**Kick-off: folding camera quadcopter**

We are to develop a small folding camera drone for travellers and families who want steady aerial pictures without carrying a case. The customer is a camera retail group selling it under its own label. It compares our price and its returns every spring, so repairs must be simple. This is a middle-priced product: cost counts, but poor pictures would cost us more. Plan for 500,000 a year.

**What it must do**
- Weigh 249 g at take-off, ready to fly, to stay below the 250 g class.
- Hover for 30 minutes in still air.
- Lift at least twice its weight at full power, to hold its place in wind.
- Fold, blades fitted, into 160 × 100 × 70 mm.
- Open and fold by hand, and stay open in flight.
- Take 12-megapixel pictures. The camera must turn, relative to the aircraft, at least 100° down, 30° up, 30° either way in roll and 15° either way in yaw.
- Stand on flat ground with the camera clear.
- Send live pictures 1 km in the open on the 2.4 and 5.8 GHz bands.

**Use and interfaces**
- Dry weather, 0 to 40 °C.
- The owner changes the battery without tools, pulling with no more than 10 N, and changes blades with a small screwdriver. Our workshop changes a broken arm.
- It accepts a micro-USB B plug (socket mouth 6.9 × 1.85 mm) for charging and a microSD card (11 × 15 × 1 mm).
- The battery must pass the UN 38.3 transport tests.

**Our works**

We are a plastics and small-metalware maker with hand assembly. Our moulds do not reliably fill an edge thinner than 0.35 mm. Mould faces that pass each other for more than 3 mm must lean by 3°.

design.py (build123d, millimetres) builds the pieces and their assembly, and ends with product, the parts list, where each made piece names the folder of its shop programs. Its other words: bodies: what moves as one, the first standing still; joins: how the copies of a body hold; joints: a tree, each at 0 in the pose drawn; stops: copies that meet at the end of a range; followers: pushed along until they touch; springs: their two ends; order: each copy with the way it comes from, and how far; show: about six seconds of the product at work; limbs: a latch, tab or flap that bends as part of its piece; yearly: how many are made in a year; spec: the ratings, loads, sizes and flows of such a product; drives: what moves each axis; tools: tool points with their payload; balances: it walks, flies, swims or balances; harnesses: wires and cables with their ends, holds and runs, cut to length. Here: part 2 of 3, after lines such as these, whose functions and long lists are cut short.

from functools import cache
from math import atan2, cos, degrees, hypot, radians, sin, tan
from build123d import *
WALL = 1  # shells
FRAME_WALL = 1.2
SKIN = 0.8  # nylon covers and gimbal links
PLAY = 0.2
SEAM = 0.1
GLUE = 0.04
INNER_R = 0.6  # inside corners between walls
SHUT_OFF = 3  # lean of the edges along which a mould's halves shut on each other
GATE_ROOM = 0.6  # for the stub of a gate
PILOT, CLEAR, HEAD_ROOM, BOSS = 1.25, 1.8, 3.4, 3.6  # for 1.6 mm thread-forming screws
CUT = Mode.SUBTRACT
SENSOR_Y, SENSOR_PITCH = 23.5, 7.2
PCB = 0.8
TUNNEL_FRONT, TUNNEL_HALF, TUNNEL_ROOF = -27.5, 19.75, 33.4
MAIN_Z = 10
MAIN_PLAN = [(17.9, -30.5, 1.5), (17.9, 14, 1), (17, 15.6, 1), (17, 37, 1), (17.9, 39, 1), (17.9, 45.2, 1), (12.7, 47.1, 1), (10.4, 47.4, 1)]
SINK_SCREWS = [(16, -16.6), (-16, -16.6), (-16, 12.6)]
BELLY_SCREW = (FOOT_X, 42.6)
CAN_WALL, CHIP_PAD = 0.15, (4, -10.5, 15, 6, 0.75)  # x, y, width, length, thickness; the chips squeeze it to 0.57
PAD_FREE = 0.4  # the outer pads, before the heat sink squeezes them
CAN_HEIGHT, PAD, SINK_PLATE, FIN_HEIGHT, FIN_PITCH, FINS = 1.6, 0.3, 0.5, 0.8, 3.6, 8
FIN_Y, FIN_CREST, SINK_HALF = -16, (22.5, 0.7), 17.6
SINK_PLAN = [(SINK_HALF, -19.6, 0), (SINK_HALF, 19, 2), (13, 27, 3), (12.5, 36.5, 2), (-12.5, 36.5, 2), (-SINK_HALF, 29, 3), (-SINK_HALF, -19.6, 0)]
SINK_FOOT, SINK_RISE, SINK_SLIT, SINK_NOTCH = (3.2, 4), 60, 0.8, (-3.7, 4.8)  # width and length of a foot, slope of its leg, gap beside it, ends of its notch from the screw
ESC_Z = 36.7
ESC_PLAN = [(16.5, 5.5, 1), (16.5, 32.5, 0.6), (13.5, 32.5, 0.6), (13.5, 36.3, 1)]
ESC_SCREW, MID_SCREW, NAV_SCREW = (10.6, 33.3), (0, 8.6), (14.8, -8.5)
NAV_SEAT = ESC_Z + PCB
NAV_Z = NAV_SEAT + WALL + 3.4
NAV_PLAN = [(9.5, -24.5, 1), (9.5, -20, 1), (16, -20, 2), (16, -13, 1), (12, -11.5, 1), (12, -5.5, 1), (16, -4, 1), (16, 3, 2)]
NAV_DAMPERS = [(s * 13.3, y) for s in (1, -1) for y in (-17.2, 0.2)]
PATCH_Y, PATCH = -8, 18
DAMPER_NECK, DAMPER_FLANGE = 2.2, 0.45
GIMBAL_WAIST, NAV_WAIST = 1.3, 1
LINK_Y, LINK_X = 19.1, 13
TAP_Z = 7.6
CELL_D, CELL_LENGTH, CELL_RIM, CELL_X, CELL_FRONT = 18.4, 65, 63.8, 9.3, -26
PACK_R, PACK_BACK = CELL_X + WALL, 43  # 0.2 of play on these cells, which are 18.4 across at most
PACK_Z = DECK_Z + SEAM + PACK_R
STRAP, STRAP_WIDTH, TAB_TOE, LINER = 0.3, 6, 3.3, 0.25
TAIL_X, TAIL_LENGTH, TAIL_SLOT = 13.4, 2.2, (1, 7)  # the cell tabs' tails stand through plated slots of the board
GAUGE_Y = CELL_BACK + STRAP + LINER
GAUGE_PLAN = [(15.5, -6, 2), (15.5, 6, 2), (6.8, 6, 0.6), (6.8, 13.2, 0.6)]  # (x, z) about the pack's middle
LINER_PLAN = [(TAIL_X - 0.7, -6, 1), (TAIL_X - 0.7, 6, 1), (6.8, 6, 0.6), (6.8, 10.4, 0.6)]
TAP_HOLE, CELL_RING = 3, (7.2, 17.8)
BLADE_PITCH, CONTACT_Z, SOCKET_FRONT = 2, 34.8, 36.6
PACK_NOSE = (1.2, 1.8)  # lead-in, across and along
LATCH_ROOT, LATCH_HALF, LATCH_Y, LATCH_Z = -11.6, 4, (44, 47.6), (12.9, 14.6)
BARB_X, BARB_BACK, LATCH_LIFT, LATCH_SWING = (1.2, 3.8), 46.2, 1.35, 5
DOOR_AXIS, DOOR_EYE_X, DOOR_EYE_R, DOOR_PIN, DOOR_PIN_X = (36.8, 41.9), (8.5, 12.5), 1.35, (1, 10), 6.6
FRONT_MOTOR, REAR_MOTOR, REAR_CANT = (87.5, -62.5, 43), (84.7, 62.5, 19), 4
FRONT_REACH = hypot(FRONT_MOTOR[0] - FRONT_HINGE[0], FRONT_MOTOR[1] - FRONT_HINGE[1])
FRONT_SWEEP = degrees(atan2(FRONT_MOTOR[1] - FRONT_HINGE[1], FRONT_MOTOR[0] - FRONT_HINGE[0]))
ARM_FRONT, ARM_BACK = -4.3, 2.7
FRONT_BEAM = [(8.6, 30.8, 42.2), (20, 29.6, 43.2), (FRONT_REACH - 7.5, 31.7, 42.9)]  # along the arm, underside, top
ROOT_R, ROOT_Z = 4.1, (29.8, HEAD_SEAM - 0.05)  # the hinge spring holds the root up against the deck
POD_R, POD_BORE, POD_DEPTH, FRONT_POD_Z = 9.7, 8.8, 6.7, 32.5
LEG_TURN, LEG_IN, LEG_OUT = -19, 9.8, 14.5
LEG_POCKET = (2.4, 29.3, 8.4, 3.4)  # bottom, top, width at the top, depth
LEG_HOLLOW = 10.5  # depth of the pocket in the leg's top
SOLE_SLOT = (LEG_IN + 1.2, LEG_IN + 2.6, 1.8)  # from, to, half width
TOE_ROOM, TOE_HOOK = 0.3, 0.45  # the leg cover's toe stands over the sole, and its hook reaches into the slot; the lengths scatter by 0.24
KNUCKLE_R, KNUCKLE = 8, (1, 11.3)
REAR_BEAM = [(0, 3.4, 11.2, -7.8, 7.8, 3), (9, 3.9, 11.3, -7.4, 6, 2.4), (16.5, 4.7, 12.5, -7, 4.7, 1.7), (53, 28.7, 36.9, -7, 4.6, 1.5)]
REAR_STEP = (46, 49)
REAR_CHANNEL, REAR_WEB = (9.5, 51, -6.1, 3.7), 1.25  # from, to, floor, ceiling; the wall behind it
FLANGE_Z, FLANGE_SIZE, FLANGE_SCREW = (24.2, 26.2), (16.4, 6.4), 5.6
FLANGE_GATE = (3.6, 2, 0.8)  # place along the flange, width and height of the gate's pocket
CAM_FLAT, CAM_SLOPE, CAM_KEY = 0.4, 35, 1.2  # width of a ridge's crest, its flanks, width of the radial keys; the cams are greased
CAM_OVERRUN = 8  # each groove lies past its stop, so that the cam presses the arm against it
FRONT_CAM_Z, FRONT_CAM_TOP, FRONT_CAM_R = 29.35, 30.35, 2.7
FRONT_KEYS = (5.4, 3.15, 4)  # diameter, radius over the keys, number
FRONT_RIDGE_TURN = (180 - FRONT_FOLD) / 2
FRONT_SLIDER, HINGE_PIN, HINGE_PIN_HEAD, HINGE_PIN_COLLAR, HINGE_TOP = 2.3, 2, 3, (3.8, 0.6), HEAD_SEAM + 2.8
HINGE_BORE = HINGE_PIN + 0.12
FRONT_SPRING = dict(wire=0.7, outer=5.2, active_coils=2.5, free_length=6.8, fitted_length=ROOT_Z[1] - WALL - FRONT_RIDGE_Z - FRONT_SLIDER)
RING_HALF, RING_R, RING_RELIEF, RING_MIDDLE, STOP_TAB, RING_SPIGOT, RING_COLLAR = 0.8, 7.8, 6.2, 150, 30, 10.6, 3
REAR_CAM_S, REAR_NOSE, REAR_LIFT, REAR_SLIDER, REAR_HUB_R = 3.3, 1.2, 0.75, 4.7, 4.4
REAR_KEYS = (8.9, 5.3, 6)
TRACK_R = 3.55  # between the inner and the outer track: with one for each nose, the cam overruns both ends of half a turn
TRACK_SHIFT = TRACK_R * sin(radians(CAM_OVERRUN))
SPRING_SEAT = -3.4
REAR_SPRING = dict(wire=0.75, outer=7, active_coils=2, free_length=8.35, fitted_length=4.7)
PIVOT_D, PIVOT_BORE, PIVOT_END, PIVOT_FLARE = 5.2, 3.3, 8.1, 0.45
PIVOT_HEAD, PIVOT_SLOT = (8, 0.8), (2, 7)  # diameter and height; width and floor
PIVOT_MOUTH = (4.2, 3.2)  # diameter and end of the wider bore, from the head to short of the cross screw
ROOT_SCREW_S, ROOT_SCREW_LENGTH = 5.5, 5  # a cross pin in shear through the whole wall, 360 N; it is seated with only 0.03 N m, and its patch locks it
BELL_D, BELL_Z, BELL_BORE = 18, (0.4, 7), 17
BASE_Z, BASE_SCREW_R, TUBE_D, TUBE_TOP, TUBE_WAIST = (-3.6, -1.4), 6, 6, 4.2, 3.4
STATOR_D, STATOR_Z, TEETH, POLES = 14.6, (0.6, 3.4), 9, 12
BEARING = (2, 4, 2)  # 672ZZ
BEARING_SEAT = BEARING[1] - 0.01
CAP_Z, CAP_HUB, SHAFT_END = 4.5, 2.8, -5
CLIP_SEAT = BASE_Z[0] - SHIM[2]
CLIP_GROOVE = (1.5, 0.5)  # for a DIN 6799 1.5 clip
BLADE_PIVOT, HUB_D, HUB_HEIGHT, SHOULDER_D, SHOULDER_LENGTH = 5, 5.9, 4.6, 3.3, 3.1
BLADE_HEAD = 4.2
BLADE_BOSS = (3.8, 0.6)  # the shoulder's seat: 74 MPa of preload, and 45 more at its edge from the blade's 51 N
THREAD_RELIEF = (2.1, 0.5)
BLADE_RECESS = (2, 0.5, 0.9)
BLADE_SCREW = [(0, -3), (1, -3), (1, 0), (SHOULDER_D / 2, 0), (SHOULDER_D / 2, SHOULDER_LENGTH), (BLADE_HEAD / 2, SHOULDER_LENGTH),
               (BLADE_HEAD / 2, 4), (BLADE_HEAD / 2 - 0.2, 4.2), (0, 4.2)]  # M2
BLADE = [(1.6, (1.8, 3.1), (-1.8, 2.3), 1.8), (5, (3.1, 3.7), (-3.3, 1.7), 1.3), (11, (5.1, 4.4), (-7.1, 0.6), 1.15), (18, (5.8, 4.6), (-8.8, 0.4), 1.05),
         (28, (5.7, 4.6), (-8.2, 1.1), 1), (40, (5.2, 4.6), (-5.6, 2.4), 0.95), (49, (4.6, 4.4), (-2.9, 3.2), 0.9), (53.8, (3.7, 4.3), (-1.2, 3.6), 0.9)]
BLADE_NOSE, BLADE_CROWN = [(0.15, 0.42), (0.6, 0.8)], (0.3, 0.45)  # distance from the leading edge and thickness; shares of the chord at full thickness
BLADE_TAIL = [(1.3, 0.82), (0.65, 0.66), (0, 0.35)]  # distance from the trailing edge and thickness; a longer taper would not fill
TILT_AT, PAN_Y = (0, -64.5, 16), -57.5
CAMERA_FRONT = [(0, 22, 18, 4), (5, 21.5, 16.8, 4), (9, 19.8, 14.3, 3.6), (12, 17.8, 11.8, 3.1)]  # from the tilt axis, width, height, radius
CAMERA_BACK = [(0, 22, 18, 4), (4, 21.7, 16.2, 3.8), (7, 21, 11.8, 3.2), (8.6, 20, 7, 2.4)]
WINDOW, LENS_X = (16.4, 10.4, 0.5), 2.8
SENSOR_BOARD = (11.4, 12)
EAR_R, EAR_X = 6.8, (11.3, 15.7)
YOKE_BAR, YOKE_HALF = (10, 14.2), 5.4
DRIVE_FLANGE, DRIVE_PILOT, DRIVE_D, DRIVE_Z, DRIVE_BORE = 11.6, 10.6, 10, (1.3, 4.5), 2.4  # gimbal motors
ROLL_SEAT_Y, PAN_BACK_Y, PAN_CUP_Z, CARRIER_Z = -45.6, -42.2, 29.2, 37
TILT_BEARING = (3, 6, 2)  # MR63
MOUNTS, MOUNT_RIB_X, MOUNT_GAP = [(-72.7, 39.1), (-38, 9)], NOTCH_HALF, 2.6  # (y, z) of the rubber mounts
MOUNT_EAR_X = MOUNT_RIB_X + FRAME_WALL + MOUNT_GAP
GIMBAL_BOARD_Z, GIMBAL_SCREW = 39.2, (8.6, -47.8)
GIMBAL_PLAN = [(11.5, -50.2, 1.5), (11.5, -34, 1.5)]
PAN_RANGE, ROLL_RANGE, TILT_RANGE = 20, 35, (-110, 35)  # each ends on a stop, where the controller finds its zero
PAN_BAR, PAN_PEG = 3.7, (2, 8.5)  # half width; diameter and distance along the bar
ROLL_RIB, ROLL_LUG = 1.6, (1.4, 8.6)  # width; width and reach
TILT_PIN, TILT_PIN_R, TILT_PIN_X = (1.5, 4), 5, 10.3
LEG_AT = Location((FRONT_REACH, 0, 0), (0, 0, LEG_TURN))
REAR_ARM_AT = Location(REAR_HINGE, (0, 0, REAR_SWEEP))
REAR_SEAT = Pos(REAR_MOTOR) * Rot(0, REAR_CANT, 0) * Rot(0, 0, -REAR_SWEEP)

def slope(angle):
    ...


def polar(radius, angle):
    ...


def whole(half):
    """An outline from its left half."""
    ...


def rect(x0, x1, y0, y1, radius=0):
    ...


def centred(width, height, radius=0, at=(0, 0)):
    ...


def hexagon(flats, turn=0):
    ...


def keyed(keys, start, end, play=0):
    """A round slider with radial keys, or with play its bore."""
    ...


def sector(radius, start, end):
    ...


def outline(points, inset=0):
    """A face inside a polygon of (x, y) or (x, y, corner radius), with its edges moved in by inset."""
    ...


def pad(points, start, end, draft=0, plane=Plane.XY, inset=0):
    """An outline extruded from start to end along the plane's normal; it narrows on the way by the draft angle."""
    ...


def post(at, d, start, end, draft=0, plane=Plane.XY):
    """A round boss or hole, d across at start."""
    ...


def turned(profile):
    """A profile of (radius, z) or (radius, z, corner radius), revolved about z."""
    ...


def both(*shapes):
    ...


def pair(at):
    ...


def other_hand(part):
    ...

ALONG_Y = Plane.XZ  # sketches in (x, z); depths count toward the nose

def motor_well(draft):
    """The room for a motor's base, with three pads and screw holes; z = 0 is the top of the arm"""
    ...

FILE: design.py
def front_channel():
    """The mouth of the front arm's cable way, (along the arm, z)"""
    end = FRONT_REACH - POD_R + 0.5
    return [(18.5, 30.5, 1), (end, 32.5, 1), (end, 42.05, 1), (18.5, 42.25, 1)]


@cache
def front_way():
    """The front arm's cable way, open to the rear"""
    with BuildPart() as way:
        loft([Plane.YZ.offset(x) * outline([(6, z0 + SKIN), (6, z1 - SKIN), (ARM_FRONT + 0.9, z1 - 0.95, 0.8), (ARM_FRONT + 1.1, z0 + 2.4, 0.8), (ARM_FRONT + 2.7, z0 + 0.95, 0.6)])
              for x, z0, z1 in ((front_channel()[0][0], *FRONT_BEAM[1][1:]), (front_channel()[1][0], 31.6, 42.9))])
        add(pad(rect(ROOT_R + 0.1, 19, ROOT_Z[0] + 2.2, ROOT_Z[1] - 1.1, 0.6), -6, -ARM_FRONT - 1.4, 0.6, ALONG_Y))
    return way.part


def lead_groove(inset=0):
    """Joins the cable way to the motor well and to the room under it; from the well's floor down it narrows faster"""
    plan, top, bottom = rect(FRONT_REACH - POD_R + 0.1, FRONT_REACH - 6.5, -2.4, 1.6, 0.3), FRONT_MOTOR[2], FRONT_POD_Z + SKIN - 0.1 + inset
    floor = top - POD_DEPTH + WALL + SEAM
    return pad(plan, top, floor, 0.6, inset=inset) + pad(plan, floor, bottom, SHUT_OFF, inset=inset + (top - floor) * slope(0.6))


def leg_section(z):
    shrink = (40 - z) / 55
    return whole([(5.4 - shrink, LEG_IN, 0.6), (5.4 - shrink, LEG_IN + 2, 1.5), (3.4 - shrink / 2, LEG_OUT - shrink * 0.6, 1.3)])


def leg():
    """The leg and its neck; x runs outward from the motor."""
    top, across = FRONT_MOTOR[2], Plane(Rot(0, 0, -90))
    with BuildPart() as form:
        loft([across.offset(z) * outline(leg_section(z)) for z in (0, top - 0.05)])
        fillet(form.faces().sort_by(Axis.Z)[0].edges(), 0.5)
        with BuildPart(mode=Mode.PRIVATE) as neck:
            add(pad([(4.5, -8.45), (LEG_IN + 1.8, -5.2), (LEG_IN + 1.8, 5.2), (4.5, 8.45)], top - 0.05, FRONT_POD_Z + 0.05, 1))
            fillet([e for e in neck.edges() if abs((e % 0.5).X) > 0.5], 0.7)
        add(neck.part)
        split(bisect_by=Plane((LEG_OUT, 0, top - 3.8), z_dir=(1, 0, 1)), keep=Keep.BOTTOM)
        add(pad([(10.2, -3.2, 0.5), (13, -2.2, 0.5), (13, 2.2, 0.5), (10.2, 3.2, 0.5)], top, top - LEG_HOLLOW, 1.5), mode=CUT)
    return form.part


def leg_pocket():
    """The aerial's pocket, open toward the hinge"""
    z0, z1, width, depth = LEG_POCKET
    sides = [(LEG_IN + x, s * (width / 2 - x * slope(1 - LEG_TURN))) for x, s in ((-2, -1), (5, -1), (5, 1), (-2, 1))]
    way = pad(rect(-12, 4, z0, z1), FRONT_REACH + 7.5, FRONT_REACH + 14, 0.6, Plane.YZ)
    return way & LEG_AT * (pad(sides, z1, 0, 1) & pad(rect(0, LEG_IN + depth, -9, 9), 0, 40))


@cache
def make_left_front_arm():
    top, (low, high) = FRONT_MOTOR[2], ROOT_Z
    with BuildPart() as arm:
        loft([Plane.YZ.offset(x) * outline([(ARM_BACK, z0, 0.5), (ARM_BACK, z1, 0.5), (ARM_FRONT, z1, 1.5), (ARM_FRONT + 0.25, z0 + 2, 1.5), (ARM_FRONT + 2.4, z0, 1.2)]) for x, z0, z1 in FRONT_BEAM], ruled=True)
        add(pad([(8.4, ARM_FRONT - 0.7), (17.2, ARM_BACK + 0.7), (0, ARM_BACK + 0.7), (0, ARM_FRONT - 0.7)], high, 45, -2), mode=CUT)
        add([post((0, 0), 2 * ROOT_R, high, low, 0.6), pad([(0, -3.9), (3, ARM_FRONT), (8.8, ARM_FRONT), (11, -2), (11, ARM_BACK - 0.05), (0, ARM_BACK - 0.05)], high, low, 0.6)])
        with Locations((FRONT_REACH, 0, 0)):
            add(turned([(0, FRONT_POD_Z), (POD_R - 0.15, FRONT_POD_Z, 0.7), (POD_R, top, 0.5), (0, top)]))
        add(LEG_AT * leg())
        # Motor well, the room under it and the aerial's pocket
        add(Pos(FRONT_REACH, 0, top) * motor_well(1), mode=CUT)
        add(post((FRONT_REACH, 0), 2 * POD_BORE - 0.8, 30, top - POD_DEPTH, 1), mode=CUT)
        add(post((FRONT_REACH, 0), 2 * POD_BORE - 0.2, 30, FRONT_POD_Z + SKIN), mode=CUT)
        add(leg_pocket(), mode=CUT)
        add(LEG_AT * pad(rect(*SOLE_SLOT[:2], -SOLE_SLOT[2], SOLE_SLOT[2], 0.3), 0, LEG_POCKET[0] + 0.2), mode=CUT)
        # Cable way, with ledges for its cover
        add(front_way(), mode=CUT)
        add(lead_groove(), mode=CUT)
        for x in (22, 39, 56):
            add([pad(rect(x - 0.45, x + 0.45, z, z + 1.6), SKIN - ARM_BACK, 3.5, plane=ALONG_Y) & front_way() for z in (30.2 + (x - 20) / 20, 40.8)])
        add(pad([(9.4, -2.2, 0.3), (13.6, 1.8, 0.3), (7, 1.8, 0.3), (7, -2.2, 0.3)], high - 0.2, high + 1), mode=CUT)
        add(pad([(5.4, -3.2, 0.3), (8.2, -3.2, 0.3), (13.2, 1.6, 0.3), (5.4, 1.6, 0.3)], low + 1.3, low - 1, -3), mode=CUT)
        # Keyed bore for the sliding cam and its spring
        add([Rot(0, 0, 90 + FRONT_RIDGE_TURN - FRONT_SWEEP) * keyed(FRONT_KEYS, low, high - WALL, SEAM), post((0, 0), FRONT_KEYS[0] + 0.4, low, low + 0.3, 45)], mode=CUT)
        add(post((0, 0), HINGE_BORE, low, high), mode=CUT)
    return arm.part


def make_right_front_arm():
    return other_hand(make_left_front_arm())


def make_left_front_arm_cover():
    with BuildPart() as cover:
        add(pad(front_channel(), SKIN - ARM_BACK, -ARM_BACK, plane=ALONG_Y, inset=0.05))
    return cover.part


def make_right_front_arm_cover():
    return other_hand(make_left_front_arm_cover())


@cache
def make_leg_cover():
    """Closes the motor screws' room and the aerial's pocket; the toe at its tip hooks down into the slot in the sole, and a pull at the foot turns it in deeper"""
    inner, sill, hook, (near, far, half) = LEG_IN - SKIN, LEG_POCKET[0] + TOE_ROOM, LEG_POCKET[0] - TOE_HOOK, SOLE_SLOT
    with BuildPart() as cover:
        add(pad([(LEG_IN, 0.6), (LEG_IN, FRONT_POD_Z), (5.5, FRONT_POD_Z), (5.5, FRONT_POD_Z - 0.2), (inner, FRONT_POD_Z - 0.2, 2.6), (inner, 0.6)], -5, 5, plane=ALONG_Y))
        add(pad(whole([(4, 0), (4.7, FRONT_POD_Z + 1)]), 0, 12, plane=Plane.YZ), mode=Mode.INTERSECT)
        add(post((0, 0), 2 * POD_BORE - 0.2, FRONT_POD_Z, FRONT_POD_Z + SKIN))
        add(pad([(LEG_IN, sill), (near + 0.05, sill), (near + 0.05, hook), (near + 0.45, hook), (far - 0.2, sill), (far - 0.2, sill + 0.8), (LEG_IN, sill + 1.8)],
                0.3 - half, half - 0.3, plane=ALONG_Y))
        add(pad(rect(2.5, 11, -1, 1), 26, 35), mode=CUT)  # the aerial's lead turns the corner in an open slot
    return cover.part


@cache
def make_aerial():
    """Printed dipole"""
    with BuildPart() as aerial:
        add(pad(rect(-2.1, 2.1, 3.8, 21), LEG_IN + LEG_POCKET[3], LEG_IN + LEG_POCKET[3] - 0.5, plane=Plane.YZ))
    return aerial.part


def rear_face(t, column):
    """How far along the hinge axis the rear arm's inner (1) or outer (2) face lies at the distance t."""
    a, b = next((a, b) for a, b in zip(REAR_BEAM, REAR_BEAM[1:]) if t <= b[0] or b is REAR_BEAM[-1])
    return a[column] + (b[column] - a[column]) * (t - a[0]) / (b[0] - a[0])


def rear_line(column, shift, margin=0):
    return [(rear_face(t, column) + shift, t) for t in (REAR_CHANNEL[0] + margin, REAR_BEAM[2][0], REAR_CHANNEL[1] - margin)]


def rear_channel():
    """The mouth of the rear arm's cable way, (distance, z)"""
    start, end, floor, ceiling = REAR_CHANNEL
    return [(*corner, 2 * INNER_R) for corner in ((start, floor), (REAR_STEP[0] - 0.4, floor), (REAR_STEP[1] - 0.6, -1), (end, -1), (end, ceiling), (start, ceiling))]


def vee(z, reach=8):
    """The wedge of a face cam's ridge or groove; its crest lies along x."""
    return pad(whole([(CAM_FLAT / 2, z), (reach, z + (reach - CAM_FLAT / 2) * slope(CAM_SLOPE)), (reach, z + 12)]), -reach, reach, plane=Plane.YZ)


@cache
def make_left_rear_arm():
    """x is the hinge axis."""
    seat, (near, far) = REAR_ARM_AT.inverse() * REAR_SEAT, KNUCKLE
    motor, on_axis = tuple(seat.position), Location(Plane.YZ)
    floor, ceiling = REAR_CHANNEL[2:]
    sole = motor[2] - POD_DEPTH
    with BuildPart() as arm:
        loft([ALONG_Y.offset(-t) * outline([(s0, z0, 0.5), (s1 - 0.25, z0, r), (s1, 0, 40), (s1 - 0.2, z1, r), (s0, z1, 0.5)]) for t, s0, s1, z0, z1, r in REAR_BEAM], ruled=True)
        add(pad([(REAR_STEP[0], -7.5), (REAR_STEP[1], sole - 0.05, 2), (60, sole - 0.05), (60, -7.5)], 0, 50, plane=Plane.YZ), mode=CUT)
        with Locations(motor[:2]):
            add(turned([(0, sole - 0.3), (POD_R - 0.05, sole - 0.3, 1), (POD_R, 0), (POD_R - 0.1, 6), (0, 6)]))
        add(seat * post((0, 0), 20.4, 0, 4), mode=CUT)
        add(on_axis * turned([(0, near), (KNUCKLE_R, near, 0.3), (KNUCKLE_R, far - 0.1, 3.4), (0, far + 0.1)]))
        add(seat * motor_well(REAR_CANT + 1), mode=CUT)
        # Hollow knuckle with the cam hub, the root screw's boss, six lands that run on the stop ring's collar, and the pivot's key
        with BuildPart(mode=Mode.PRIVATE) as room:
            add(on_axis * turned([(0, 0), (KNUCKLE_R - WALL, 0), (KNUCKLE_R - WALL - 0.15, far - WALL, 2.5), (0, far - WALL)]))
            add([post((0, 0), 2 * REAR_HUB_R, REAR_CAM_S - REAR_LIFT, far, -0.6, Plane.YZ), pad(rect(-2.4, 2.4, -9, -3), REAR_CAM_S + PLAY, far, -0.6, Plane.YZ)], mode=CUT)
            add([on_axis * Rot(0, 0, 30 + 60 * k) * pad(rect(RING_RELIEF + 0.07, KNUCKLE_R, -0.5, 0.5), near + PLAY, far, -0.6) for k in range(6)], mode=CUT)
            for shift, radii in ((-TRACK_SHIFT, (0, TRACK_R)), (TRACK_SHIFT, (TRACK_R, REAR_HUB_R + PLAY))):
                add(on_axis * (Pos(shift, 0) * Rot(180, 0, 90) * vee(-REAR_CAM_S - TRACK_SHIFT * slope(CAM_SLOPE)) & turned(rect(*radii, near, far))))
            add([post((0, 0), PIVOT_D + 0.06, 0, far - WALL, plane=Plane.YZ), pad(rect(0, REAR_CHANNEL[0] + 1, -1.5, 1.5), 0, far - WALL, 0.6, Plane.YZ)])
            add(pad(rect(-PIVOT_D / 2 - 0.5, -PIVOT_BORE / 2 - PLAY, SEAM - PIVOT_SLOT[0] / 2, PIVOT_SLOT[0] / 2 - SEAM), PIVOT_SLOT[1], far, -0.6, Plane.YZ), mode=CUT)
        add(room.part, mode=CUT)
        add([post((ROOT_SCREW_S, 0), 1.7, 0, -9), post((ROOT_SCREW_S, 0), HEAD_ROOM, -PIVOT_BORE / 2 - ROOT_SCREW_LENGTH, -9)], mode=CUT)
        tab_end = RING_MIDDLE - (180 - STOP_TAB) / 2
        add(pad(sector(10, tab_end - STOP_TAB, tab_end), PLAY - RING_HALF, near + 0.8, plane=Plane.YZ) & on_axis * turned(rect(RING_RELIEF + PLAY, KNUCKLE_R - 0.1, -1, 3)))
        rib = [(RING_RELIEF + PLAY, near + 0.8), (KNUCKLE_R - 0.7, near + 0.8), (KNUCKLE_R - 0.9, far - 1.7), (RING_RELIEF + SEAM, far - 1.7)]  # backs the stop tab
        add(pad(sector(10, tab_end - STOP_TAB, tab_end), near + 0.8, far, -0.6, Plane.YZ) & on_axis * turned(rib))
        # Cable way, with ledges for its cover
        with BuildPart(mode=CUT) as way:
            add(pad([*rear_line(2, -REAR_WEB, -PLAY), *rear_line(1, -3, -PLAY)[::-1]], -8, 8))
            add(pad(rear_channel(), 2, 40, 0.6, Plane.YZ, inset=-0.15), mode=Mode.INTERSECT)
            fillet([e for e in way.edges() if abs((e @ 0.5).X - rear_face((e @ 0.5).Y, 2) + REAR_WEB) < 0.01 and abs((e @ 0.5).Y - REAR_BEAM[2][0]) > 0.01], INNER_R)
        for t in (13, 28, 43):
            add([pad([(rear_face(u, k) + shift, u) for u, k, shift in ((t - 0.45, 1, 1), (t - 0.45, 2, -1), (t + 0.45, 2, -1), (t + 0.45, 1, 1))], z - 0.5, z + 0.5 + 0.4) for z in (floor + 0.2, ceiling - 0.6)])
    return arm.part


def make_right_rear_arm():
    return other_hand(make_left_rear_arm())


def make_left_rear_arm_cover():
    with BuildPart() as cover:
        add(pad([*rear_line(1, 0, 0.05), *rear_line(1, 1, 0.05)[::-1]], -8, 8))
        add(pad(rear_channel(), 2, 40, 0.6, Plane.YZ, inset=-0.1), mode=Mode.INTERSECT)
    return cover.part


def make_right_rear_arm_cover():
    return other_hand(make_left_rear_arm_cover())


def hinge_pin_profile():
    r, end, rim, low = HINGE_PIN / 2, HINGE_PIN_HEAD / 2, HINGE_PIN_COLLAR[0] / 2, FLANGE_Z[0]
    under, over = low + SKIN, low + SKIN + HINGE_PIN_COLLAR[1]
    return [(0, low), (end, low), (end, under), (rim, under), (rim, over), (r, over), (r, HINGE_TOP - 0.4), (r - 0.4, HINGE_TOP), (0, HINGE_TOP)]


@cache
def make_hinge_pin():
    """Its collar is moulded into the flange; its head shows there, and its tip in the deck"""
    return turned(hinge_pin_profile())


@cache
def make_hinge_flange():
    """The front hinge's oval flange and fixed cam, with a groove for each end of the fold; x runs along the fuselage."""
    low, high = FLANGE_Z
    with BuildPart() as flange:
        add(pad(centred(*FLANGE_SIZE, 3.1), high, low, 1))
        add(pad(centred(FLANGE_GATE[1], 2 * GATE_ROOM, 0.3, (FLANGE_GATE[0], FLANGE_SIZE[1] / 2)), high - FLANGE_GATE[2], high, -1), mode=CUT)  # the gate's pocket
        add([post((0, 0), 2 * FRONT_KEYS[1] + 0.06, high, FRONT_CAM_Z - 0.25, 0.6), post((0, 0), 2 * FRONT_CAM_R + 0.08, high, FRONT_CAM_TOP, 0.6)])
        for s in (1, -1):
            add(Rot(0, 0, s * (FRONT_RIDGE_TURN - CAM_OVERRUN)) * vee(FRONT_CAM_Z), mode=CUT)
        add(make_hinge_pin(), mode=CUT)
        with Locations(Plane((0, 0, low), (1, 0, 0), (0, 0, -1))), Locations((FLANGE_SCREW, 0), (-FLANGE_SCREW, 0)):
            CounterBoreHole(CLEAR / 2, HEAD_ROOM / 2, high - low - SKIN)
    return flange.part


@cache
def make_front_cam():
    """Goes in from below on the hinge pin, and slides in the arm's root; z = 0 is its ridge"""
    with BuildPart() as cam:
        add(keyed(FRONT_KEYS, 0, FRONT_SLIDER))
        split(bisect_by=ALONG_Y.offset(GATE_ROOM - FRONT_KEYS[1]), keep=Keep.TOP)  # a flat for the gate takes the place of the fourth key
        add(vee(0) + post((0, 0), 2 * FRONT_KEYS[0], FRONT_CAM_TOP - FRONT_CAM_Z, 5), mode=Mode.INTERSECT)
        Hole(HINGE_BORE / 2)
    return cam.part


@cache
def make_rear_cam():
    """Slides in the stop ring, with a cup for its spring and a nose for each track; z = 0 is their crest"""
    with BuildPart() as cam:
        add([post((0, 0), REAR_KEYS[0], REAR_NOSE, REAR_SLIDER, 0.6), keyed(REAR_KEYS, REAR_NOSE, REAR_NOSE + 1.4)])
        split(bisect_by=Plane.YZ.offset(REAR_KEYS[1] - GATE_ROOM), keep=Keep.BOTTOM)  # the key that carries the gate ends short of its keyway's floor
        for side, radii in ((-1, (0, TRACK_R - SEAM)), (1, (TRACK_R + SEAM, REAR_HUB_R))):
            add(vee(0) & turned(rect(*radii, -1, REAR_NOSE)) & pad(rect(0, side * 8, -8, 8), -1, 2))
        add(post((0, 0), REAR_SPRING["outer"] + PLAY, REAR_CAM_S - SPRING_SEAT - REAR_SPRING["fitted_length"], 5, -0.6), mode=CUT)
        Hole((PIVOT_D + SEAM) / 2)
    return cam.part


@cache
def make_stop_ring():
    """The black disc of the rear hinge: the knuckle turns on its collar, and the knuckle's tab runs in its relief from end to end."""
    half = (180 - STOP_TAB) / 2
    with BuildPart() as ring:
        Cylinder(RING_R, 2 * RING_HALF)
        add(pad(sector(12, half, 360 - half), -1, 1) - post((0, 0), 2 * RING_RELIEF, -1, 1), mode=CUT)
        add(pad(hexagon(RING_SPIGOT, -RING_MIDDLE), 0, SPRING_SEAT + SEAM))
        add(turned([(0, 0), (RING_RELIEF, 0), (RING_RELIEF, RING_COLLAR - 0.3), (RING_RELIEF - 0.3, RING_COLLAR), (0, RING_COLLAR)]))
        add([Rot(0, 0, 90 - RING_MIDDLE) * keyed(REAR_KEYS, RING_COLLAR, -PLAY, 0.14), post((0, 0), REAR_KEYS[0] + 0.14, RING_COLLAR, SPRING_SEAT, 0.6)], mode=CUT)
    return ring.part


def pivot_profile():
    """The pivot's wall, from its bore over the head and back to its bore."""
    r, bore, rim, under = PIVOT_D / 2, PIVOT_BORE / 2, PIVOT_HEAD[0] / 2, SPRING_SEAT - WALL
    crown, mouth, step = under - PIVOT_HEAD[1], PIVOT_MOUTH[0] / 2, PIVOT_MOUTH[1]
    return [(bore, step + 2 * PIVOT_FLARE), (mouth, step), (mouth, crown + 2 * PIVOT_FLARE), (mouth + PIVOT_FLARE / 2, crown + PIVOT_FLARE / 2), (mouth + 2 * PIVOT_FLARE, crown),
            (rim, crown), (rim, under), (r, under), (r, PIVOT_END - 0.3), (r - 0.3, PIVOT_END), (bore + 0.3, PIVOT_END), (bore, PIVOT_END - 2 * PIVOT_FLARE)]

@cache
def make_rear_pivot():
    """Hollow, with flared mouths, for the motor leads. Its slot stops on the arm's key, which lines its tapped hole up with the root screw"""
    with BuildPart() as pivot:
        add(turned(pivot_profile()))
        add(pad(centred(2 * PIVOT_D, PIVOT_SLOT[0]), PIVOT_SLOT[1], PIVOT_END), mode=CUT)
        add(post((0, ROOT_SCREW_S), 1.6, 0, PIVOT_D, plane=ALONG_Y), mode=CUT)  # M1.6
    return pivot.part


def ring(bore, outer, length):
    with BuildPart() as tube:
        with BuildSketch():
            Circle(outer / 2)
            Circle(bore / 2, mode=CUT)
        extrude(amount=length)
    return tube.part


def make_front_spring():
    return ring(FRONT_SPRING["outer"] - 2 * FRONT_SPRING["wire"], FRONT_SPRING["outer"], FRONT_SPRING["fitted_length"])


def make_rear_spring():
    return ring(REAR_SPRING["outer"] - 2 * REAR_SPRING["wire"], REAR_SPRING["outer"], REAR_SPRING["fitted_length"])


def dowel(d, length):
    with BuildPart() as pin:
        add(post((0, 0), d, 0, length))
        chamfer(pin.edges().filter_by(GeomType.CIRCLE), d / 10)
    return pin.part


@cache
def make_door_pin():
    with BuildPart() as pin:
        add(dowel(*DOOR_PIN))
        Hole(0.3)
    return pin.part


# ---------------------------------------------------------------- rotors

def motor_base_casting(stock=0):
    """Three lugs and the bearing tube"""
    low, high = BASE_Z
    with BuildPart() as base:
        add(post((0, 0), 7.6, low, STATOR_Z[0] + stock, 2))
        add(post((0, 0), TUBE_D + 3 * stock, STATOR_Z[0], TUBE_TOP + stock, 2 if stock else 0))
        with PolarLocations(0, 3):
            add(pad([(0, -1.8), (BASE_SCREW_R + 1.8, -1.8, 1.7), (BASE_SCREW_R + 1.8, 1.8, 1.7), (0, 1.8)], low, high, 2))
        add(post((0, 0), TUBE_WAIST - 0.7, low, TUBE_TOP + stock, 1.5), mode=CUT)
    return base.part


def make_motor_base():
    low = BASE_Z[0]
    with BuildPart() as base:
        add(motor_base_casting())
        Hole(TUBE_WAIST / 2)
        add([post((0, 0), BEARING_SEAT, low, low + BEARING[2]), post((0, 0), BEARING_SEAT, TUBE_TOP, TUBE_TOP - BEARING[2])], mode=CUT)
        with PolarLocations(BASE_SCREW_R, 3):
            Hole(1.6 / 2)  # M1.6
    return base.part


def wound_core(bore, outer, low, high, coil):
    """Nine teeth with their shoes and coils."""
    with BuildPart() as core:
        with BuildSketch(Plane.XY.offset(low)):
            Circle(outer / 2)
            Circle(outer / 2 - 0.5, mode=CUT)
            with PolarLocations(outer / 2, TEETH, 180 / TEETH):
                Rectangle(2, outer / 16, mode=CUT)
            with PolarLocations(outer / 4, TEETH):
                Rectangle(outer / 2 - 0.4, outer / 14)
            Circle(bore / 2 + 0.6)
            Circle(bore / 2, mode=CUT)
        extrude(amount=high - low)
        if coil:
            with PolarLocations(0, TEETH):
                add(pad(rect(-coil / 2, coil / 2, low - 0.7, high + 0.7, 0.9), bore / 2 + 0.95, outer / 2 - 0.7, plane=Plane.YZ))
    return core.part


def make_stator():
    return wound_core(TUBE_D + GLUE, STATOR_D, *STATOR_Z, 2.6)


def make_magnet_ring():
    """The bell's steel skirt with twelve magnets."""
    with BuildPart() as bell:
        add(turned([(BELL_BORE / 2, BELL_Z[0]), (BELL_D / 2, BELL_Z[0]), (BELL_D / 2, BELL_Z[1], 0.3), (BELL_BORE / 2, BELL_Z[1])]))
        with PolarLocations(0, POLES):
            add(turned(rect(STATOR_D / 2 + 0.25, BELL_BORE / 2 + 0.1, BELL_Z[0] + 0.1, CAP_Z)) & pad(sector(12, -12, 12), 0, 5))
    return bell.part


def bell_cap_casting(stock=0):
    top = BELL_Z[1]
    with BuildPart() as cap:
        add(post((0, 0), BELL_BORE - GLUE + 2 * stock, CAP_Z, top, 1.5 if stock else 0))
        window = post((0, 0), BELL_BORE - 2.1, top, CAP_Z, 3) & pad(rect(-9, 9, 2.2, 9), top, CAP_Z, 3)
        add([window, window.mirror(Plane.XZ)], mode=CUT)
        add([post((0, 0), CAP_HUB, CAP_Z, TUBE_TOP), *both(post((BLADE_PIVOT, 0), BLADE_BOSS[0], top, top + BLADE_BOSS[1] + stock, 3))])
    return cap.part


def make_bell_cap():
    """A rim and a bridge, which carries the shaft and both blades."""
    with BuildPart() as cap:
        add(bell_cap_casting())
        Hole((BEARING[0] - 0.02) / 2)
        with Locations((0, 0, BELL_Z[1] + BLADE_BOSS[1])), PolarLocations(BLADE_PIVOT, 2):
            CounterBoreHole(2 / 2, THREAD_RELIEF[0] / 2, THREAD_RELIEF[1])  # M2
    return cap.part


def make_motor_shaft():
    with BuildPart() as shaft:
        add(post((0, 0), BEARING[0], SHAFT_END, BELL_Z[1]))
        chamfer(shaft.edges().filter_by(GeomType.CIRCLE), 0.15)
        add(turned(rect(CLIP_GROOVE[0] / 2, 2, CLIP_SEAT - CLIP_GROOVE[1], CLIP_SEAT)), mode=CUT)
    return shaft.part


def make_clip():
    with BuildPart() as clip:
        add(ring(1.5, 4, 0.4))
        add(pad([(0, -0.55), (3, -1), (3, 1), (0, 0.55)], 0, 1), mode=CUT)
    return clip.part


def camber(lead, trail):
    return (lead + trail) / 2 + Vector(0, 0, (lead - trail).length * 0.045)


def blade_section(x, lead, trail, thick):
    """A cambered aerofoil with a round nose and a thin trailing edge."""
    lead, trail = Vector(x, *lead), Vector(x, *trail)
    middle = Edge.make_three_point_arc(lead, camber(lead, trail), trail)
    rows = [*[(d / middle.length, t) for d, t in BLADE_NOSE], *[(along, thick) for along in BLADE_CROWN], *[(1 - d / middle.length, t) for d, t in BLADE_TAIL]]
    upper, lower = ([middle @ along + Vector(0, 0, side * t / 2) for along, t in rows] for side in (1, -1))
    steps = [along ** 0.5 for along, _ in rows]
    skin = Edge.make_spline([*upper[::-1], lead, *lower], parameters=[*[1 - s for s in steps[::-1]], 1, *[1 + s for s in steps]])
    return Face(Wire([skin, Edge.make_line(lower[-1], upper[-1])]))


@cache
def make_ccw_blade():
    with BuildPart() as blade:
        loft([blade_section(*row) for row in BLADE])
        add(turned([(0, 0), (HUB_D / 2 - 0.05, 0), (HUB_D / 2, 2.7), (HUB_D / 2 - 0.04, HUB_HEIGHT, 0.3), (0, HUB_HEIGHT)]).rotate(Axis.Z, 180))
        with Locations((0, 0, HUB_HEIGHT)):
            CounterBoreHole(SHOULDER_D / 2 + 0.08, BLADE_HEAD / 2 + 0.1, HUB_HEIGHT - BLADE_BOSS[1] - SHOULDER_LENGTH + PLAY)
        add(post((0, 0), BLADE_BOSS[0] + 0.25, 0, BLADE_BOSS[1] + SEAM), mode=CUT)
    return blade.part


@cache
def make_cw_blade():
    return other_hand(make_ccw_blade())


def cross(span, width):
    """A cross recess."""
    return [(x * c - y * s, x * s + y * c) for c, s in ((1, 0), (0, 1), (-1, 0), (0, -1)) for x, y in ((span / 2, -width / 2), (span / 2, width / 2), (width / 2, width / 2))]


def make_blade_screw():
    with BuildPart() as screw:
        add(turned(BLADE_SCREW))
        add(pad(cross(*BLADE_RECESS[:2]), BLADE_SCREW[-1][1], BLADE_SCREW[-1][1] - BLADE_RECESS[2]), mode=CUT)
    return screw.part


def pan_screw(length, head=(3, 1.3), point=((0.15, 0), (0.8, 1.3))):
    """1.6 mm screws with a cross recess; the point is (radius, height) from the tip."""
    with BuildPart() as screw:
        add(turned([(0, -length), *[(r, z - length) for r, z in point], (0.8, 0), (head[0] / 2, 0), (head[0] / 2, head[1], head[1] / 2), (0, head[1])]))
        add(pad(cross(1.7, 0.4), head[1], head[1] * 0.4), mode=CUT)
    return screw.part


# ---------------------------------------------------------------- gimbal; camera and yoke are built about the tilt axis

TILT_PIN_AT = polar(TILT_PIN_R, -sum(TILT_RANGE) / 2)


def camera_form(rows, way, inset=0):
    """One half of the camera's body; way is 1 toward the lens, -1 toward the back."""
    sections = []
    for k, (d, width, height, radius) in enumerate(rows):
        steep = (rows[max(k - 1, 0)][2] - rows[min(k + 1, len(rows) - 1)][2]) / 2 / (rows[min(k + 1, len(rows) - 1)][0] - rows[max(k - 1, 0)][0])
        last = k == len(rows) - 1
        thin = inset * (hypot(1, steep) - steep * last)
        sections.append(ALONG_Y.offset(way * (d - inset * last)) * outline(centred(width - 2 * inset, height - 2 * thin, radius - inset)))
    with BuildPart() as form:
        loft(sections)
    return form.part


def camera_half(rows, way):
    """A half shell with its saddles for the tilt motor and the trunnion."""
    side = rows[0][1] / 2
    with BuildPart() as half:
        add(camera_form(rows, way))
        with BuildPart(mode=CUT):
            add(camera_form(rows, way, WALL))
            add([pad(rect(side - 2.2, side, -2.4, 2.4), 0, way * 11, -1, ALONG_Y), pad(rect(-side, 2 - side, -6, 6), 0, way * 11, -1, ALONG_Y)], mode=CUT)
        add([post((0, 0), DRIVE_D + GLUE, -side - 1, 3.4 - side, plane=Plane.YZ), post((0, 0), TILT_BEARING[0] + GLUE, side - 3, side + 1, plane=Plane.YZ)], mode=CUT)
    return half.part


def make_camera_case():
    front = CAMERA_FRONT[-1][0]
    with BuildPart() as case:
        add(camera_half(CAMERA_FRONT, 1))
        add(pad(centred(*WINDOW[:2], 2.5), front - 1.4, front - 0.5, plane=ALONG_Y, inset=-0.6))
        add(pad(centred(*WINDOW[:2], 2.5), front - WINDOW[2], front, plane=ALONG_Y, inset=-GLUE), mode=CUT)
        add(pad(centred(*WINDOW[:2], 2.5), front - 0.3, front + 0.1, -45, ALONG_Y), mode=CUT)
        add(post((LENS_X, 0), 9, front - 2, front, plane=ALONG_Y), mode=CUT)
    return case.part


def make_camera_back():
    """With cooling fins underneath."""
    _, width, height, radius = CAMERA_BACK[0]
    rim, flank = centred(width, height, radius), TILT_PIN_X - PLAY
    land = TILT_PIN_R * cos(radians((TILT_RANGE[1] - TILT_RANGE[0]) / 2)) - TILT_PIN[0] / 2
    with BuildPart() as back:
        add(camera_half(CAMERA_BACK, -1))
        add([pad([(0.9, -8.5), (0.9, -9), (4, -8.6, 5), (6.6, -6.5), (6.2, -6.1), (4, -7.6)], 1.7 * k - 0.4, 1.7 * k + 0.4, plane=Plane.YZ) for k in range(-3, 4)])
        # Two stepped ribs seat the sensor board and hold it square; a lip locates the case
        ribs = [pad(centred(WALL, height, at=(LENS_X + s * 3.6, 0)), -2.8, -9, -1, ALONG_Y) - pad(centred(width, SENSOR_BOARD[1] + GLUE), -4, 0, -3, ALONG_Y) for s in (1, -1)]
        band = pad(centred(16.4, 30), 2, -9, plane=ALONG_Y) - pad(rim, 2, -9, 0.6, ALONG_Y, 1.9)
        add([feature & camera_form(CAMERA_BACK, -1, WALL / 2 + 0.1) for feature in (*ribs, band, pad(rect(flank - WALL, 12, -9, 9), 0, -9, -1, ALONG_Y))])
        add(band & pad(rim, 0, 1, 6, ALONG_Y, WALL + 0.06))
        # The tilt stop pin runs in this step, from its upper to its lower end
        add(pad(rect(flank, 13, -TILT_PIN_R - 1, TILT_PIN_R + 1), -land, -10, -0.6, ALONG_Y), mode=CUT)
        add(post((0, 0), TILT_BEARING[0] + GLUE, width / 2 - 3, width / 2, plane=Plane.YZ), mode=CUT)
    return back.part


def make_window():
    with BuildPart() as glass:
        add(pad(centred(*WINDOW[:2], 2.5), CAMERA_FRONT[-1][0] - WINDOW[2], CAMERA_FRONT[-1][0], plane=ALONG_Y))
    return glass.part


def make_camera_module():
    """Sensor board, holder and lens; z points along the line of sight."""
    with BuildPart() as module:
        add([pad(centred(*SENSOR_BOARD, 1.5), -4, -3), pad(centred(9.6, 9.6, 1), -3, 1.5)])
        add(turned([(0, 1.5), (3.7, 1.5), (3.7, 7), (4.3, 7.6), (4.3, 11.2), (3.7, 11.2), (3.3, 10.6), (2.5, 10.6), (2.1, 10.1), (1.2, 10.7, 2), (0, 10.7)]))
    return module.part


@cache
def make_gimbal_stator():
    """z = 0 is the face of its flange"""
    with BuildPart() as stator:
        add(turned([(1.55, -0.5), (DRIVE_FLANGE / 2, -0.5), (DRIVE_FLANGE / 2, 0), (DRIVE_PILOT / 2, 0), (DRIVE_PILOT / 2, WALL), (2.3, WALL), (2.3, 3.8), (1.55, 3.8)]))
        add(wound_core(4.4, 7.6, 1.6, 3.2, 0))
    return stator.part


@cache
def make_gimbal_rotor():
    """Cup, magnet ring and hollow shaft"""
    low, high = DRIVE_Z
    with BuildPart() as rotor:
        add(turned([(DRIVE_BORE / 2, -0.85), (1.9, -0.85), (1.9, -0.55), (1.5, -0.55), (1.5, high - 0.55), (4, high - 0.55), (4, low), (DRIVE_D / 2, low), (DRIVE_D / 2, high - 0.3),
                    (DRIVE_D / 2 - 0.3, high), (DRIVE_BORE / 2, high)]))
    return rotor.part


def ear(start, end, inset=0, draft=0):
    """The side of the yoke, from the ear to the back bar."""
    side = [(-EAR_R, EAR_R + 0.65, EAR_R - 0.05), (YOKE_BAR[1], YOKE_HALF, 1.5)]
    return pad([*side, *[(y, -z, r) for y, z, r in side[::-1]]], start, end, draft, Plane.YZ, inset)


def yoke_way():
    """The cable way through the left half of the back bar"""
    return pad(rect(YOKE_BAR[0] + SKIN, YOKE_BAR[1] - SKIN - 0.05, -4.3, 4.3, 0.6), EAR_X[1], 0, 0.6, Plane.YZ)


def yoke_gap():
    return whole([(EAR_X[0] + 0.1, -8), (EAR_X[0] - 0.1, YOKE_BAR[0], 0.8)])


def make_yoke():
    (inner, outer), front = EAR_X, YOKE_BAR[0]
    cup = [ROLL_SEAT_Y - TILT_AT[1] - z for z in DRIVE_Z]
    with BuildPart() as yoke:
        add(ear(-outer, outer))
        add(pad(yoke_gap(), -8, 8), mode=CUT)
        add(post((0, 0), 13.4, -front - 1.5, -cup[0], 1, ALONG_Y))
        # Roll stops, cable ways and seats
        add(both(Rot(0, ROLL_RANGE, 0) * pad(rect(ROLL_RIB / 2, ROLL_RIB / 2 + ROLL_LUG[0], 5.5, ROLL_LUG[1]), -cup[0], -front - 1.5, -0.6, ALONG_Y)))
        add(both(ear(outer, inner + WALL, SKIN, 0.6), yoke_way()), mode=CUT)
        add([post((0, 0), DRIVE_D + GLUE, -cup[0], -cup[1], plane=ALONG_Y), post((0, 0), 8, -cup[1], -front - 1.5, plane=ALONG_Y)], mode=CUT)
        add(post((0, 0), DRIVE_PILOT + GLUE, -outer, 0, plane=Plane.YZ), mode=CUT)
        add([post(at, d, inner + 0.5, inner + WALL + TILT_BEARING[2], plane=Plane.YZ) for at, d in (((0, 0), TILT_BEARING[1] + 2), (TILT_PIN_AT, TILT_PIN[0] + 1.8))])
        add(post(TILT_PIN_AT, TILT_PIN[0] + GLUE, 0, outer, plane=Plane.YZ), mode=CUT)
        add([post((0, 0), TILT_BEARING[1] + GLUE, inner + WALL, outer, plane=Plane.YZ), post((0, 0), 5, 0, outer, plane=Plane.YZ)], mode=CUT)
    return yoke.part


@cache
def make_yoke_cover():
    with BuildPart() as cover:
        add(ear(EAR_X[1], EAR_X[1] + SKIN))
        chamfer(cover.faces().sort_by(Axis.X)[-1].edges(), 0.3)
        add(ear(EAR_X[1] - 0.5, EAR_X[1], SKIN + 0.05) - ear(EAR_X[1] - 0.5, EAR_X[1], 2 * SKIN + 0.05))
    return cover.part


def upright(start, end, inset=0, draft=0):
    """The pan arm from behind: the roll motor's ring and the stem above it."""
    z = TILT_AT[2]
    return pad(whole([(EAR_R, z - EAR_R, EAR_R - 0.05), (EAR_R, z + 3, EAR_R), (4.3, z + 6.4, 2), (3.9, PAN_CUP_Z + 4.7, 1.5)]), -start, -end, draft, ALONG_Y, inset)


def pan_way():
    """The cable way through the pan arm's bar"""
    return pad(rect(-2.7, 2.7, PAN_CUP_Z + SKIN + 0.05, PAN_CUP_Z + 3.6, 0.6), -PAN_BACK_Y, -PAN_Y - 3, 0.6, ALONG_Y)


def make_pan_arm():
    mouth, seat = (CARRIER_Z - z for z in DRIVE_Z)
    with BuildPart() as arm:
        add(upright(PAN_BACK_Y, ROLL_SEAT_Y - WALL, draft=-0.6))
        add(pad(rect(-PAN_BAR, PAN_BAR, PAN_CUP_Z, PAN_CUP_Z + 4.5, 1.4), -ROLL_SEAT_Y, -PAN_Y, 0.6, ALONG_Y))
        add(pad(rect(-ROLL_RIB / 2, ROLL_RIB / 2, ROLL_SEAT_Y - 3.2, ROLL_SEAT_Y - 0.5), TILT_AT[2] + 7.1, PAN_CUP_Z + 0.4, -0.6))  # the roll stops meet this rib
        add(post((0, PAN_Y), 12.4, mouth, PAN_CUP_Z, 1))
        add([upright(PAN_BACK_Y, ROLL_SEAT_Y, SKIN, 0.6), post((0, TILT_AT[2]), DRIVE_PILOT + GLUE, -PAN_BACK_Y, 50, plane=ALONG_Y)], mode=CUT)
        add(pan_way(), mode=CUT)
        add([post((0, PAN_Y), DRIVE_D + GLUE, mouth, seat), post((0, PAN_Y), 9.2, seat, PAN_CUP_Z + SKIN, 1)], mode=CUT)
    return arm.part


def make_pan_cover():
    with BuildPart() as cover:
        add(upright(PAN_BACK_Y, PAN_BACK_Y + SKIN))
        chamfer(cover.faces().sort_by(Axis.Y)[-1].edges(), 0.3)
        add(upright(PAN_BACK_Y - 0.5, PAN_BACK_Y, SKIN + 0.05) - upright(PAN_BACK_Y - 0.5, PAN_BACK_Y, 2 * SKIN + 0.05))
    return cover.part


def make_gimbal_carrier():
    """An X-shaped plate with two ears in front, two long legs behind and two pegs that stop the pan arm's bar"""
    low, (front, rear) = CARRIER_Z - WALL, MOUNTS
    inner, outer = MOUNT_EAR_X, MOUNT_EAR_X + 1
    plan = whole([(4, PAN_Y - 7.2, 2), (inner, front[0] + 1.4), (outer, front[0] + 1.4), (outer, front[0] + 5), (7.6, PAN_Y - 2, 2), (7.6, PAN_Y + 5, 1), (10.6, PAN_Y + 8, 1),
                  (10.6, rear[0] - 5), (outer, rear[0] - 2.4), (outer, rear[0] + 2.4)])
    peg = (Pos(0, PAN_Y) * Rot(0, 0, -PAN_RANGE) * Pos(PAN_BAR + PAN_PEG[0] / 2, PAN_PEG[1])).position
    with BuildPart() as carrier:
        add(pad(plan, low, CARRIER_Z))
        add(both(pad(rect(front[0] - 2.4, front[0] + 5, low, front[1] + 2.2, 1.8), inner, outer, plane=Plane.YZ),
                 pad([(rear[0] - 2.4, CARRIER_Z), (rear[0] - 2.1, rear[1] - 2.2, 1.8), (rear[0] + 2.1, rear[1] - 2.2, 1.8), (rear[0] + 2.4, CARRIER_Z)], inner - 1, outer, plane=Plane.YZ)
                 & pad(rect(inner, 20, -50, -30), rear[1] - 3, CARRIER_Z, -0.6),
                 pad([(outer, CARRIER_Z), (outer + 1.3, CARRIER_Z - 1), (outer + 0.5, rear[1] + 3), (outer, rear[1] + 3)], -rear[0] - 0.5, -rear[0] + 0.5, plane=ALONG_Y),
                 post(GIMBAL_SCREW, BOSS, CARRIER_Z, GIMBAL_BOARD_Z, 1), post((peg.X, peg.Y), PAN_PEG[0], PAN_CUP_Z + 2, low, -0.6)))
        add([post((0, PAN_Y), DRIVE_PILOT + GLUE, low, CARRIER_Z), pad(rect(-6, 6, -48, -39.5, 1.5), low, CARRIER_Z)], mode=CUT)
        add(both(post(GIMBAL_SCREW, PILOT, low, GIMBAL_BOARD_Z), *[post(at, DAMPER_NECK, 9, 15, plane=Plane.YZ) for at in MOUNTS]), mode=CUT)
    return carrier.part


def damper(first, gap, second, tail, waist):
    """A rubber spool with two necks, a slender waist between them and a tail to pull it through; z = 0 is the first neck's outer end"""
    r, a, b, c = DAMPER_NECK / 2, first, first + gap, first + gap + second
    with BuildPart() as spool:
        add(turned([(0, -tail), (0.6, -tail), (1.1, -1.2), (1.7, -0.5), (1.7, 0), (r, 0), (r, a), (1.8, a), (1.8, a + DAMPER_FLANGE), (waist / 2, a + DAMPER_FLANGE, 0.3),
                    (waist / 2, b - DAMPER_FLANGE, 0.3), (1.8, b - DAMPER_FLANGE), (1.8, b), (r, b), (r, c), (1.7, c), (1.7, c + 0.5), (1.1, c + 1), (0, c + 1)]))
    return spool.part


@cache
def make_gimbal_damper():
    return damper(1, MOUNT_GAP, FRAME_WALL, 3, GIMBAL_WAIST)


@cache
def make_navigation_damper():
    return damper(PCB, NAV_Z - NAV_SEAT - WALL, WALL, 2, NAV_WAIST)


# ---------------------------------------------------------------- boards and battery

def board(plan, holes=()):
    with BuildPart() as bare:
        with BuildSketch():
            add(outline(whole(plan)))
            for at, d in holes:
                with Locations(at):
                    Circle(d / 2, mode=CUT)
        extrude(amount=PCB)
    return bare.part


MAIN_HOLES = [((-x, y), CLEAR) for x, y in (*SINK_SCREWS, *pair(BELLY_SCREW))]  # the board lies face down
ESC_HOLES = [(at, CLEAR) for at in (MID_SCREW, *pair(ESC_SCREW))]
NAV_HOLES = [(at, DAMPER_NECK) for at in NAV_DAMPERS]
GIMBAL_HOLES = [(at, CLEAR) for at in pair(GIMBAL_SCREW)]


def make_main_board():
    return board(MAIN_PLAN, MAIN_HOLES)


def make_motor_board():
    return board(ESC_PLAN, ESC_HOLES)


def make_navigation_board():
    return board(NAV_PLAN, NAV_HOLES)


def make_gimbal_board():
    return board(GIMBAL_PLAN, GIMBAL_HOLES)


def make_battery_board():
    with BuildPart() as bare:
        add(board(GAUGE_PLAN))
        with BuildSketch(), Locations(*pair((TAIL_X, 0))):
            SlotOverall(*TAIL_SLOT[::-1], rotation=90)
        extrude(amount=PCB, mode=CUT)
    return bare.part


def make_board_liner():
    """Insulates the battery board from the cells' ends."""
    with BuildPart() as liner:
        add(pad(whole(LINER_PLAN), 0, -LINER))
        with Locations((0, TAP_Z)):
            Hole(TAP_HOLE / 2)
    return liner.part


@cache
def make_cell_ring():
    """Keeps the strap off the rim of the can, round the positive button."""
    return ring(*CELL_RING, LINER)


def make_navigation_carrier():
    with BuildPart() as carrier:
        with BuildSketch():
            add(outline(whole([(16, -19.9, 2.5), (16.9, NAV_SCREW[1], 5), (16, 2.9, 2.5), (4, 2.9, 1), (2, MID_SCREW[1] + 2, 1.8)])))
            add(outline(rect(-10.8, 10.8, -18, 1, 2)), mode=CUT)
            with Locations(*NAV_DAMPERS):
                Circle(DAMPER_NECK / 2, mode=CUT)
            with Locations(MID_SCREW, *pair(NAV_SCREW)):
                Circle(CLEAR / 2, mode=CUT)
        extrude(amount=WALL)
    return carrier.part


def make_patch_aerial():
    with BuildPart() as patch:
        add([pad(centred(PATCH, PATCH, 1), 0, 2), pad(centred(PATCH - 3, PATCH - 3), 2, 2.1), post((0, -1), 2.4, 2.1, 2.7, 30)])
    return patch.part


def shield_can(width, length):
    with BuildPart() as can:
        add(pad(centred(width, length, 2), 0, CAN_HEIGHT))
        add(pad(centred(width, length, 2), 0, CAN_HEIGHT - CAN_WALL, inset=CAN_WALL), mode=CUT)
    return can.part


def thermal_pad(width, length):
    with BuildPart() as filler:
        add(pad(centred(width - 6, length - 4, 1), PAD - PAD_FREE, PAD))
    return filler.part


def make_chip_pad():
    """Leads the heat of the processor and the radio into their can."""
    with BuildPart() as filler:
        add(pad(centred(*CHIP_PAD[2:4], 1), 0, CHIP_PAD[4]))
    return filler.part


def make_down_sensor():
    """Infrared emitter, positioning camera and infrared receiver."""
    with BuildPart() as sensor:
        add(pad(centred(2 * SENSOR_PITCH + 6.6, 6.6, 3), 0, 2.6))
        for s in (-1, 0, 1):
            r = 2.8 if s else 1.6
            add(Pos(s * SENSOR_PITCH, 0) * turned([(0, 2), (r, 2), (r, 4.2), (r - 0.5, 4.2), (r - 0.7, 3.6), (0.5, 4.1, 0.8), (0, 4.1)]))
    return sensor.part


SINK_TOP = MAIN_Z - CAN_HEIGHT - PAD
SINK_WINDOWS = [centred(2 * SENSOR_PITCH + 7.6, 7.6, 3.5, (0, SENSOR_Y)), rect(LINK_X - 3.5, SINK_HALF + 1, LINK_Y - 6.5, LINK_Y + 8.2, 1)]


def sink_leg():
    """A tab that is bent up to the board and runs on flat under its screw."""
    t, (width, length), mitre = SINK_PLATE, SINK_FOOT, SINK_PLATE * slope(SINK_RISE / 2)
    ankle = length / 2 + mitre
    root = ankle + (MAIN_Z - SINK_TOP) / slope(SINK_RISE)
    side = [(-length / 2, MAIN_Z - t), (ankle, MAIN_Z - t, t), (root, SINK_TOP - t, 2 * t), (SINK_NOTCH[1], SINK_TOP - t),
            (SINK_NOTCH[1], SINK_TOP), (root + mitre, SINK_TOP, t), (ankle + mitre, MAIN_Z, 2 * t), (-length / 2, MAIN_Z)]
    return pad(side, -width / 2, width / 2, plane=Plane.YZ)


def make_heat_sink():
    """A pressed sheet with embossed ribs, on three legs."""
    with BuildPart() as sink:
        add(pad(SINK_PLAN, SINK_TOP, SINK_TOP - SINK_PLATE))
        for z, mode in ((SINK_TOP - SINK_PLATE, Mode.ADD), (SINK_TOP, CUT)):
            add([pad(centred(*FIN_CREST, at=(0, FIN_Y + k * FIN_PITCH)), z - FIN_HEIGHT, z, -45) for k in range(FINS)], mode=mode)
        add([pad(window, MAIN_Z, 0) for window in SINK_WINDOWS], mode=CUT)
        with Locations(*SINK_SCREWS):
            add(pad(rect(-SINK_FOOT[0] / 2 - SINK_SLIT, SINK_FOOT[0] / 2 + SINK_SLIT, *SINK_NOTCH, 0.3), MAIN_Z, 0), mode=CUT)
            add(sink_leg())
            Hole(CLEAR / 2)
    return sink.part


def make_battery_contacts():
    """Six gold blades in a moulded block, under the motor board's rear edge."""
    with BuildPart() as contacts:
        add(pad(rect(-7, 7, 32, ESC_PLAN[-1][1]), TUNNEL_ROOF + SEAM, ESC_Z))
        add([pad(centred(0.4, 3, at=((k - 2.5) * BLADE_PITCH, SOCKET_FRONT + 0.7)), CONTACT_Z - 0.8, CONTACT_Z + 0.8) for k in range(6)])
    return contacts.part


def make_battery_socket():
    with BuildPart() as socket:
        add(pad(rect(-6.8, 6.8, SOCKET_FRONT, GAUGE_Y), CONTACT_Z - 1.3, CONTACT_Z + 1.3))
        add([pad(centred(0.45, 4.8, at=((k - 2.5) * BLADE_PITCH, SOCKET_FRONT)), CONTACT_Z - 0.9, CONTACT_Z + 0.9) for k in range(6)], mode=CUT)
    return socket.part


def pack_form(way, inset=0):
    """Half of the battery case; way is 1 for the upper, -1 for the lower."""
    with BuildPart() as form:
        for y, less in ((TUNNEL_FRONT, PACK_NOSE[0]), (TUNNEL_FRONT + PACK_NOSE[1], 0), (PACK_BACK, 0)):
            with BuildSketch(ALONG_Y.offset(-y)), Locations((0, PACK_Z)):
                SlotCenterToCenter(2 * CELL_X, 2 * (PACK_R - inset - less))
        loft(ruled=True)
        add(pad(rect(-25, 25, TUNNEL_FRONT, PACK_BACK), PACK_Z, PACK_Z + way * 12, 0.7, inset=inset), mode=Mode.INTERSECT)
        if inset == WALL:
            ends = form.faces().sort_by(Axis.Y)
            fillet([e for face in (ends[0], ends[-1]) for e in face.edges() if abs((e @ 0.5).Z - PACK_Z) > 1], INNER_R)
    return form.part


def pack_half(way):
    return pack_form(way) - pack_form(way, WALL)


def pack_lips(play=0):
    """The steps along the sides that locate the two shells and melt in welding"""
    inner = CELL_X + PACK_R - WALL
    return both(pad(rect(inner - 4 * play, inner + 0.45 + play, TUNNEL_FRONT + 20 - play, PACK_BACK - 20 + play), PACK_Z - 0.05, PACK_Z + 0.5 + play, 1))


def make_battery_lid():
    hood, end = rect(-8.1, 8.1, SOCKET_FRONT, GAUGE_Y + PCB + 1.4), LATCH_Y[1] - 0.5
    with BuildPart() as lid:
        add(pack_half(1))
        add(pack_lips(0.05), mode=CUT)
        add(pad(hood, PACK_Z + PACK_R - 0.5, CONTACT_Z + 2.5, 1))
        add(pad([(PACK_BACK - 0.5, PACK_Z), (end, PACK_Z), (end, PACK_Z + 2), (end - 1, PACK_Z + 2), (end - 1.1, PACK_Z + 1.2), (PACK_BACK - 0.5, PACK_Z + 1.4)], -6, 6, plane=Plane.YZ))  # grip
        add(pad(rect(-7, 7, SOCKET_FRONT - 0.15, GAUGE_Y + PCB + 0.3), PACK_Z + 5, CONTACT_Z + 1.5), mode=CUT)
    return lid.part


def latch_hollow():
    """The room for a fingertip under the latch's grip, behind a lip that draws the pack out."""
    (front, back), low, high = LATCH_Y, LATCH_Z[1], PACK_Z - LATCH_LIFT - 1.1
    return pad([(front + 1.3, low, 0.5), (50, low), (50, high - 0.8), (back - 1.1, high - 0.8), (back - 1.2, high), (front + 1.3, high, 0.5)], LATCH_HALF + 0.2, -LATCH_HALF - 0.2, 0.6, Plane.YZ)
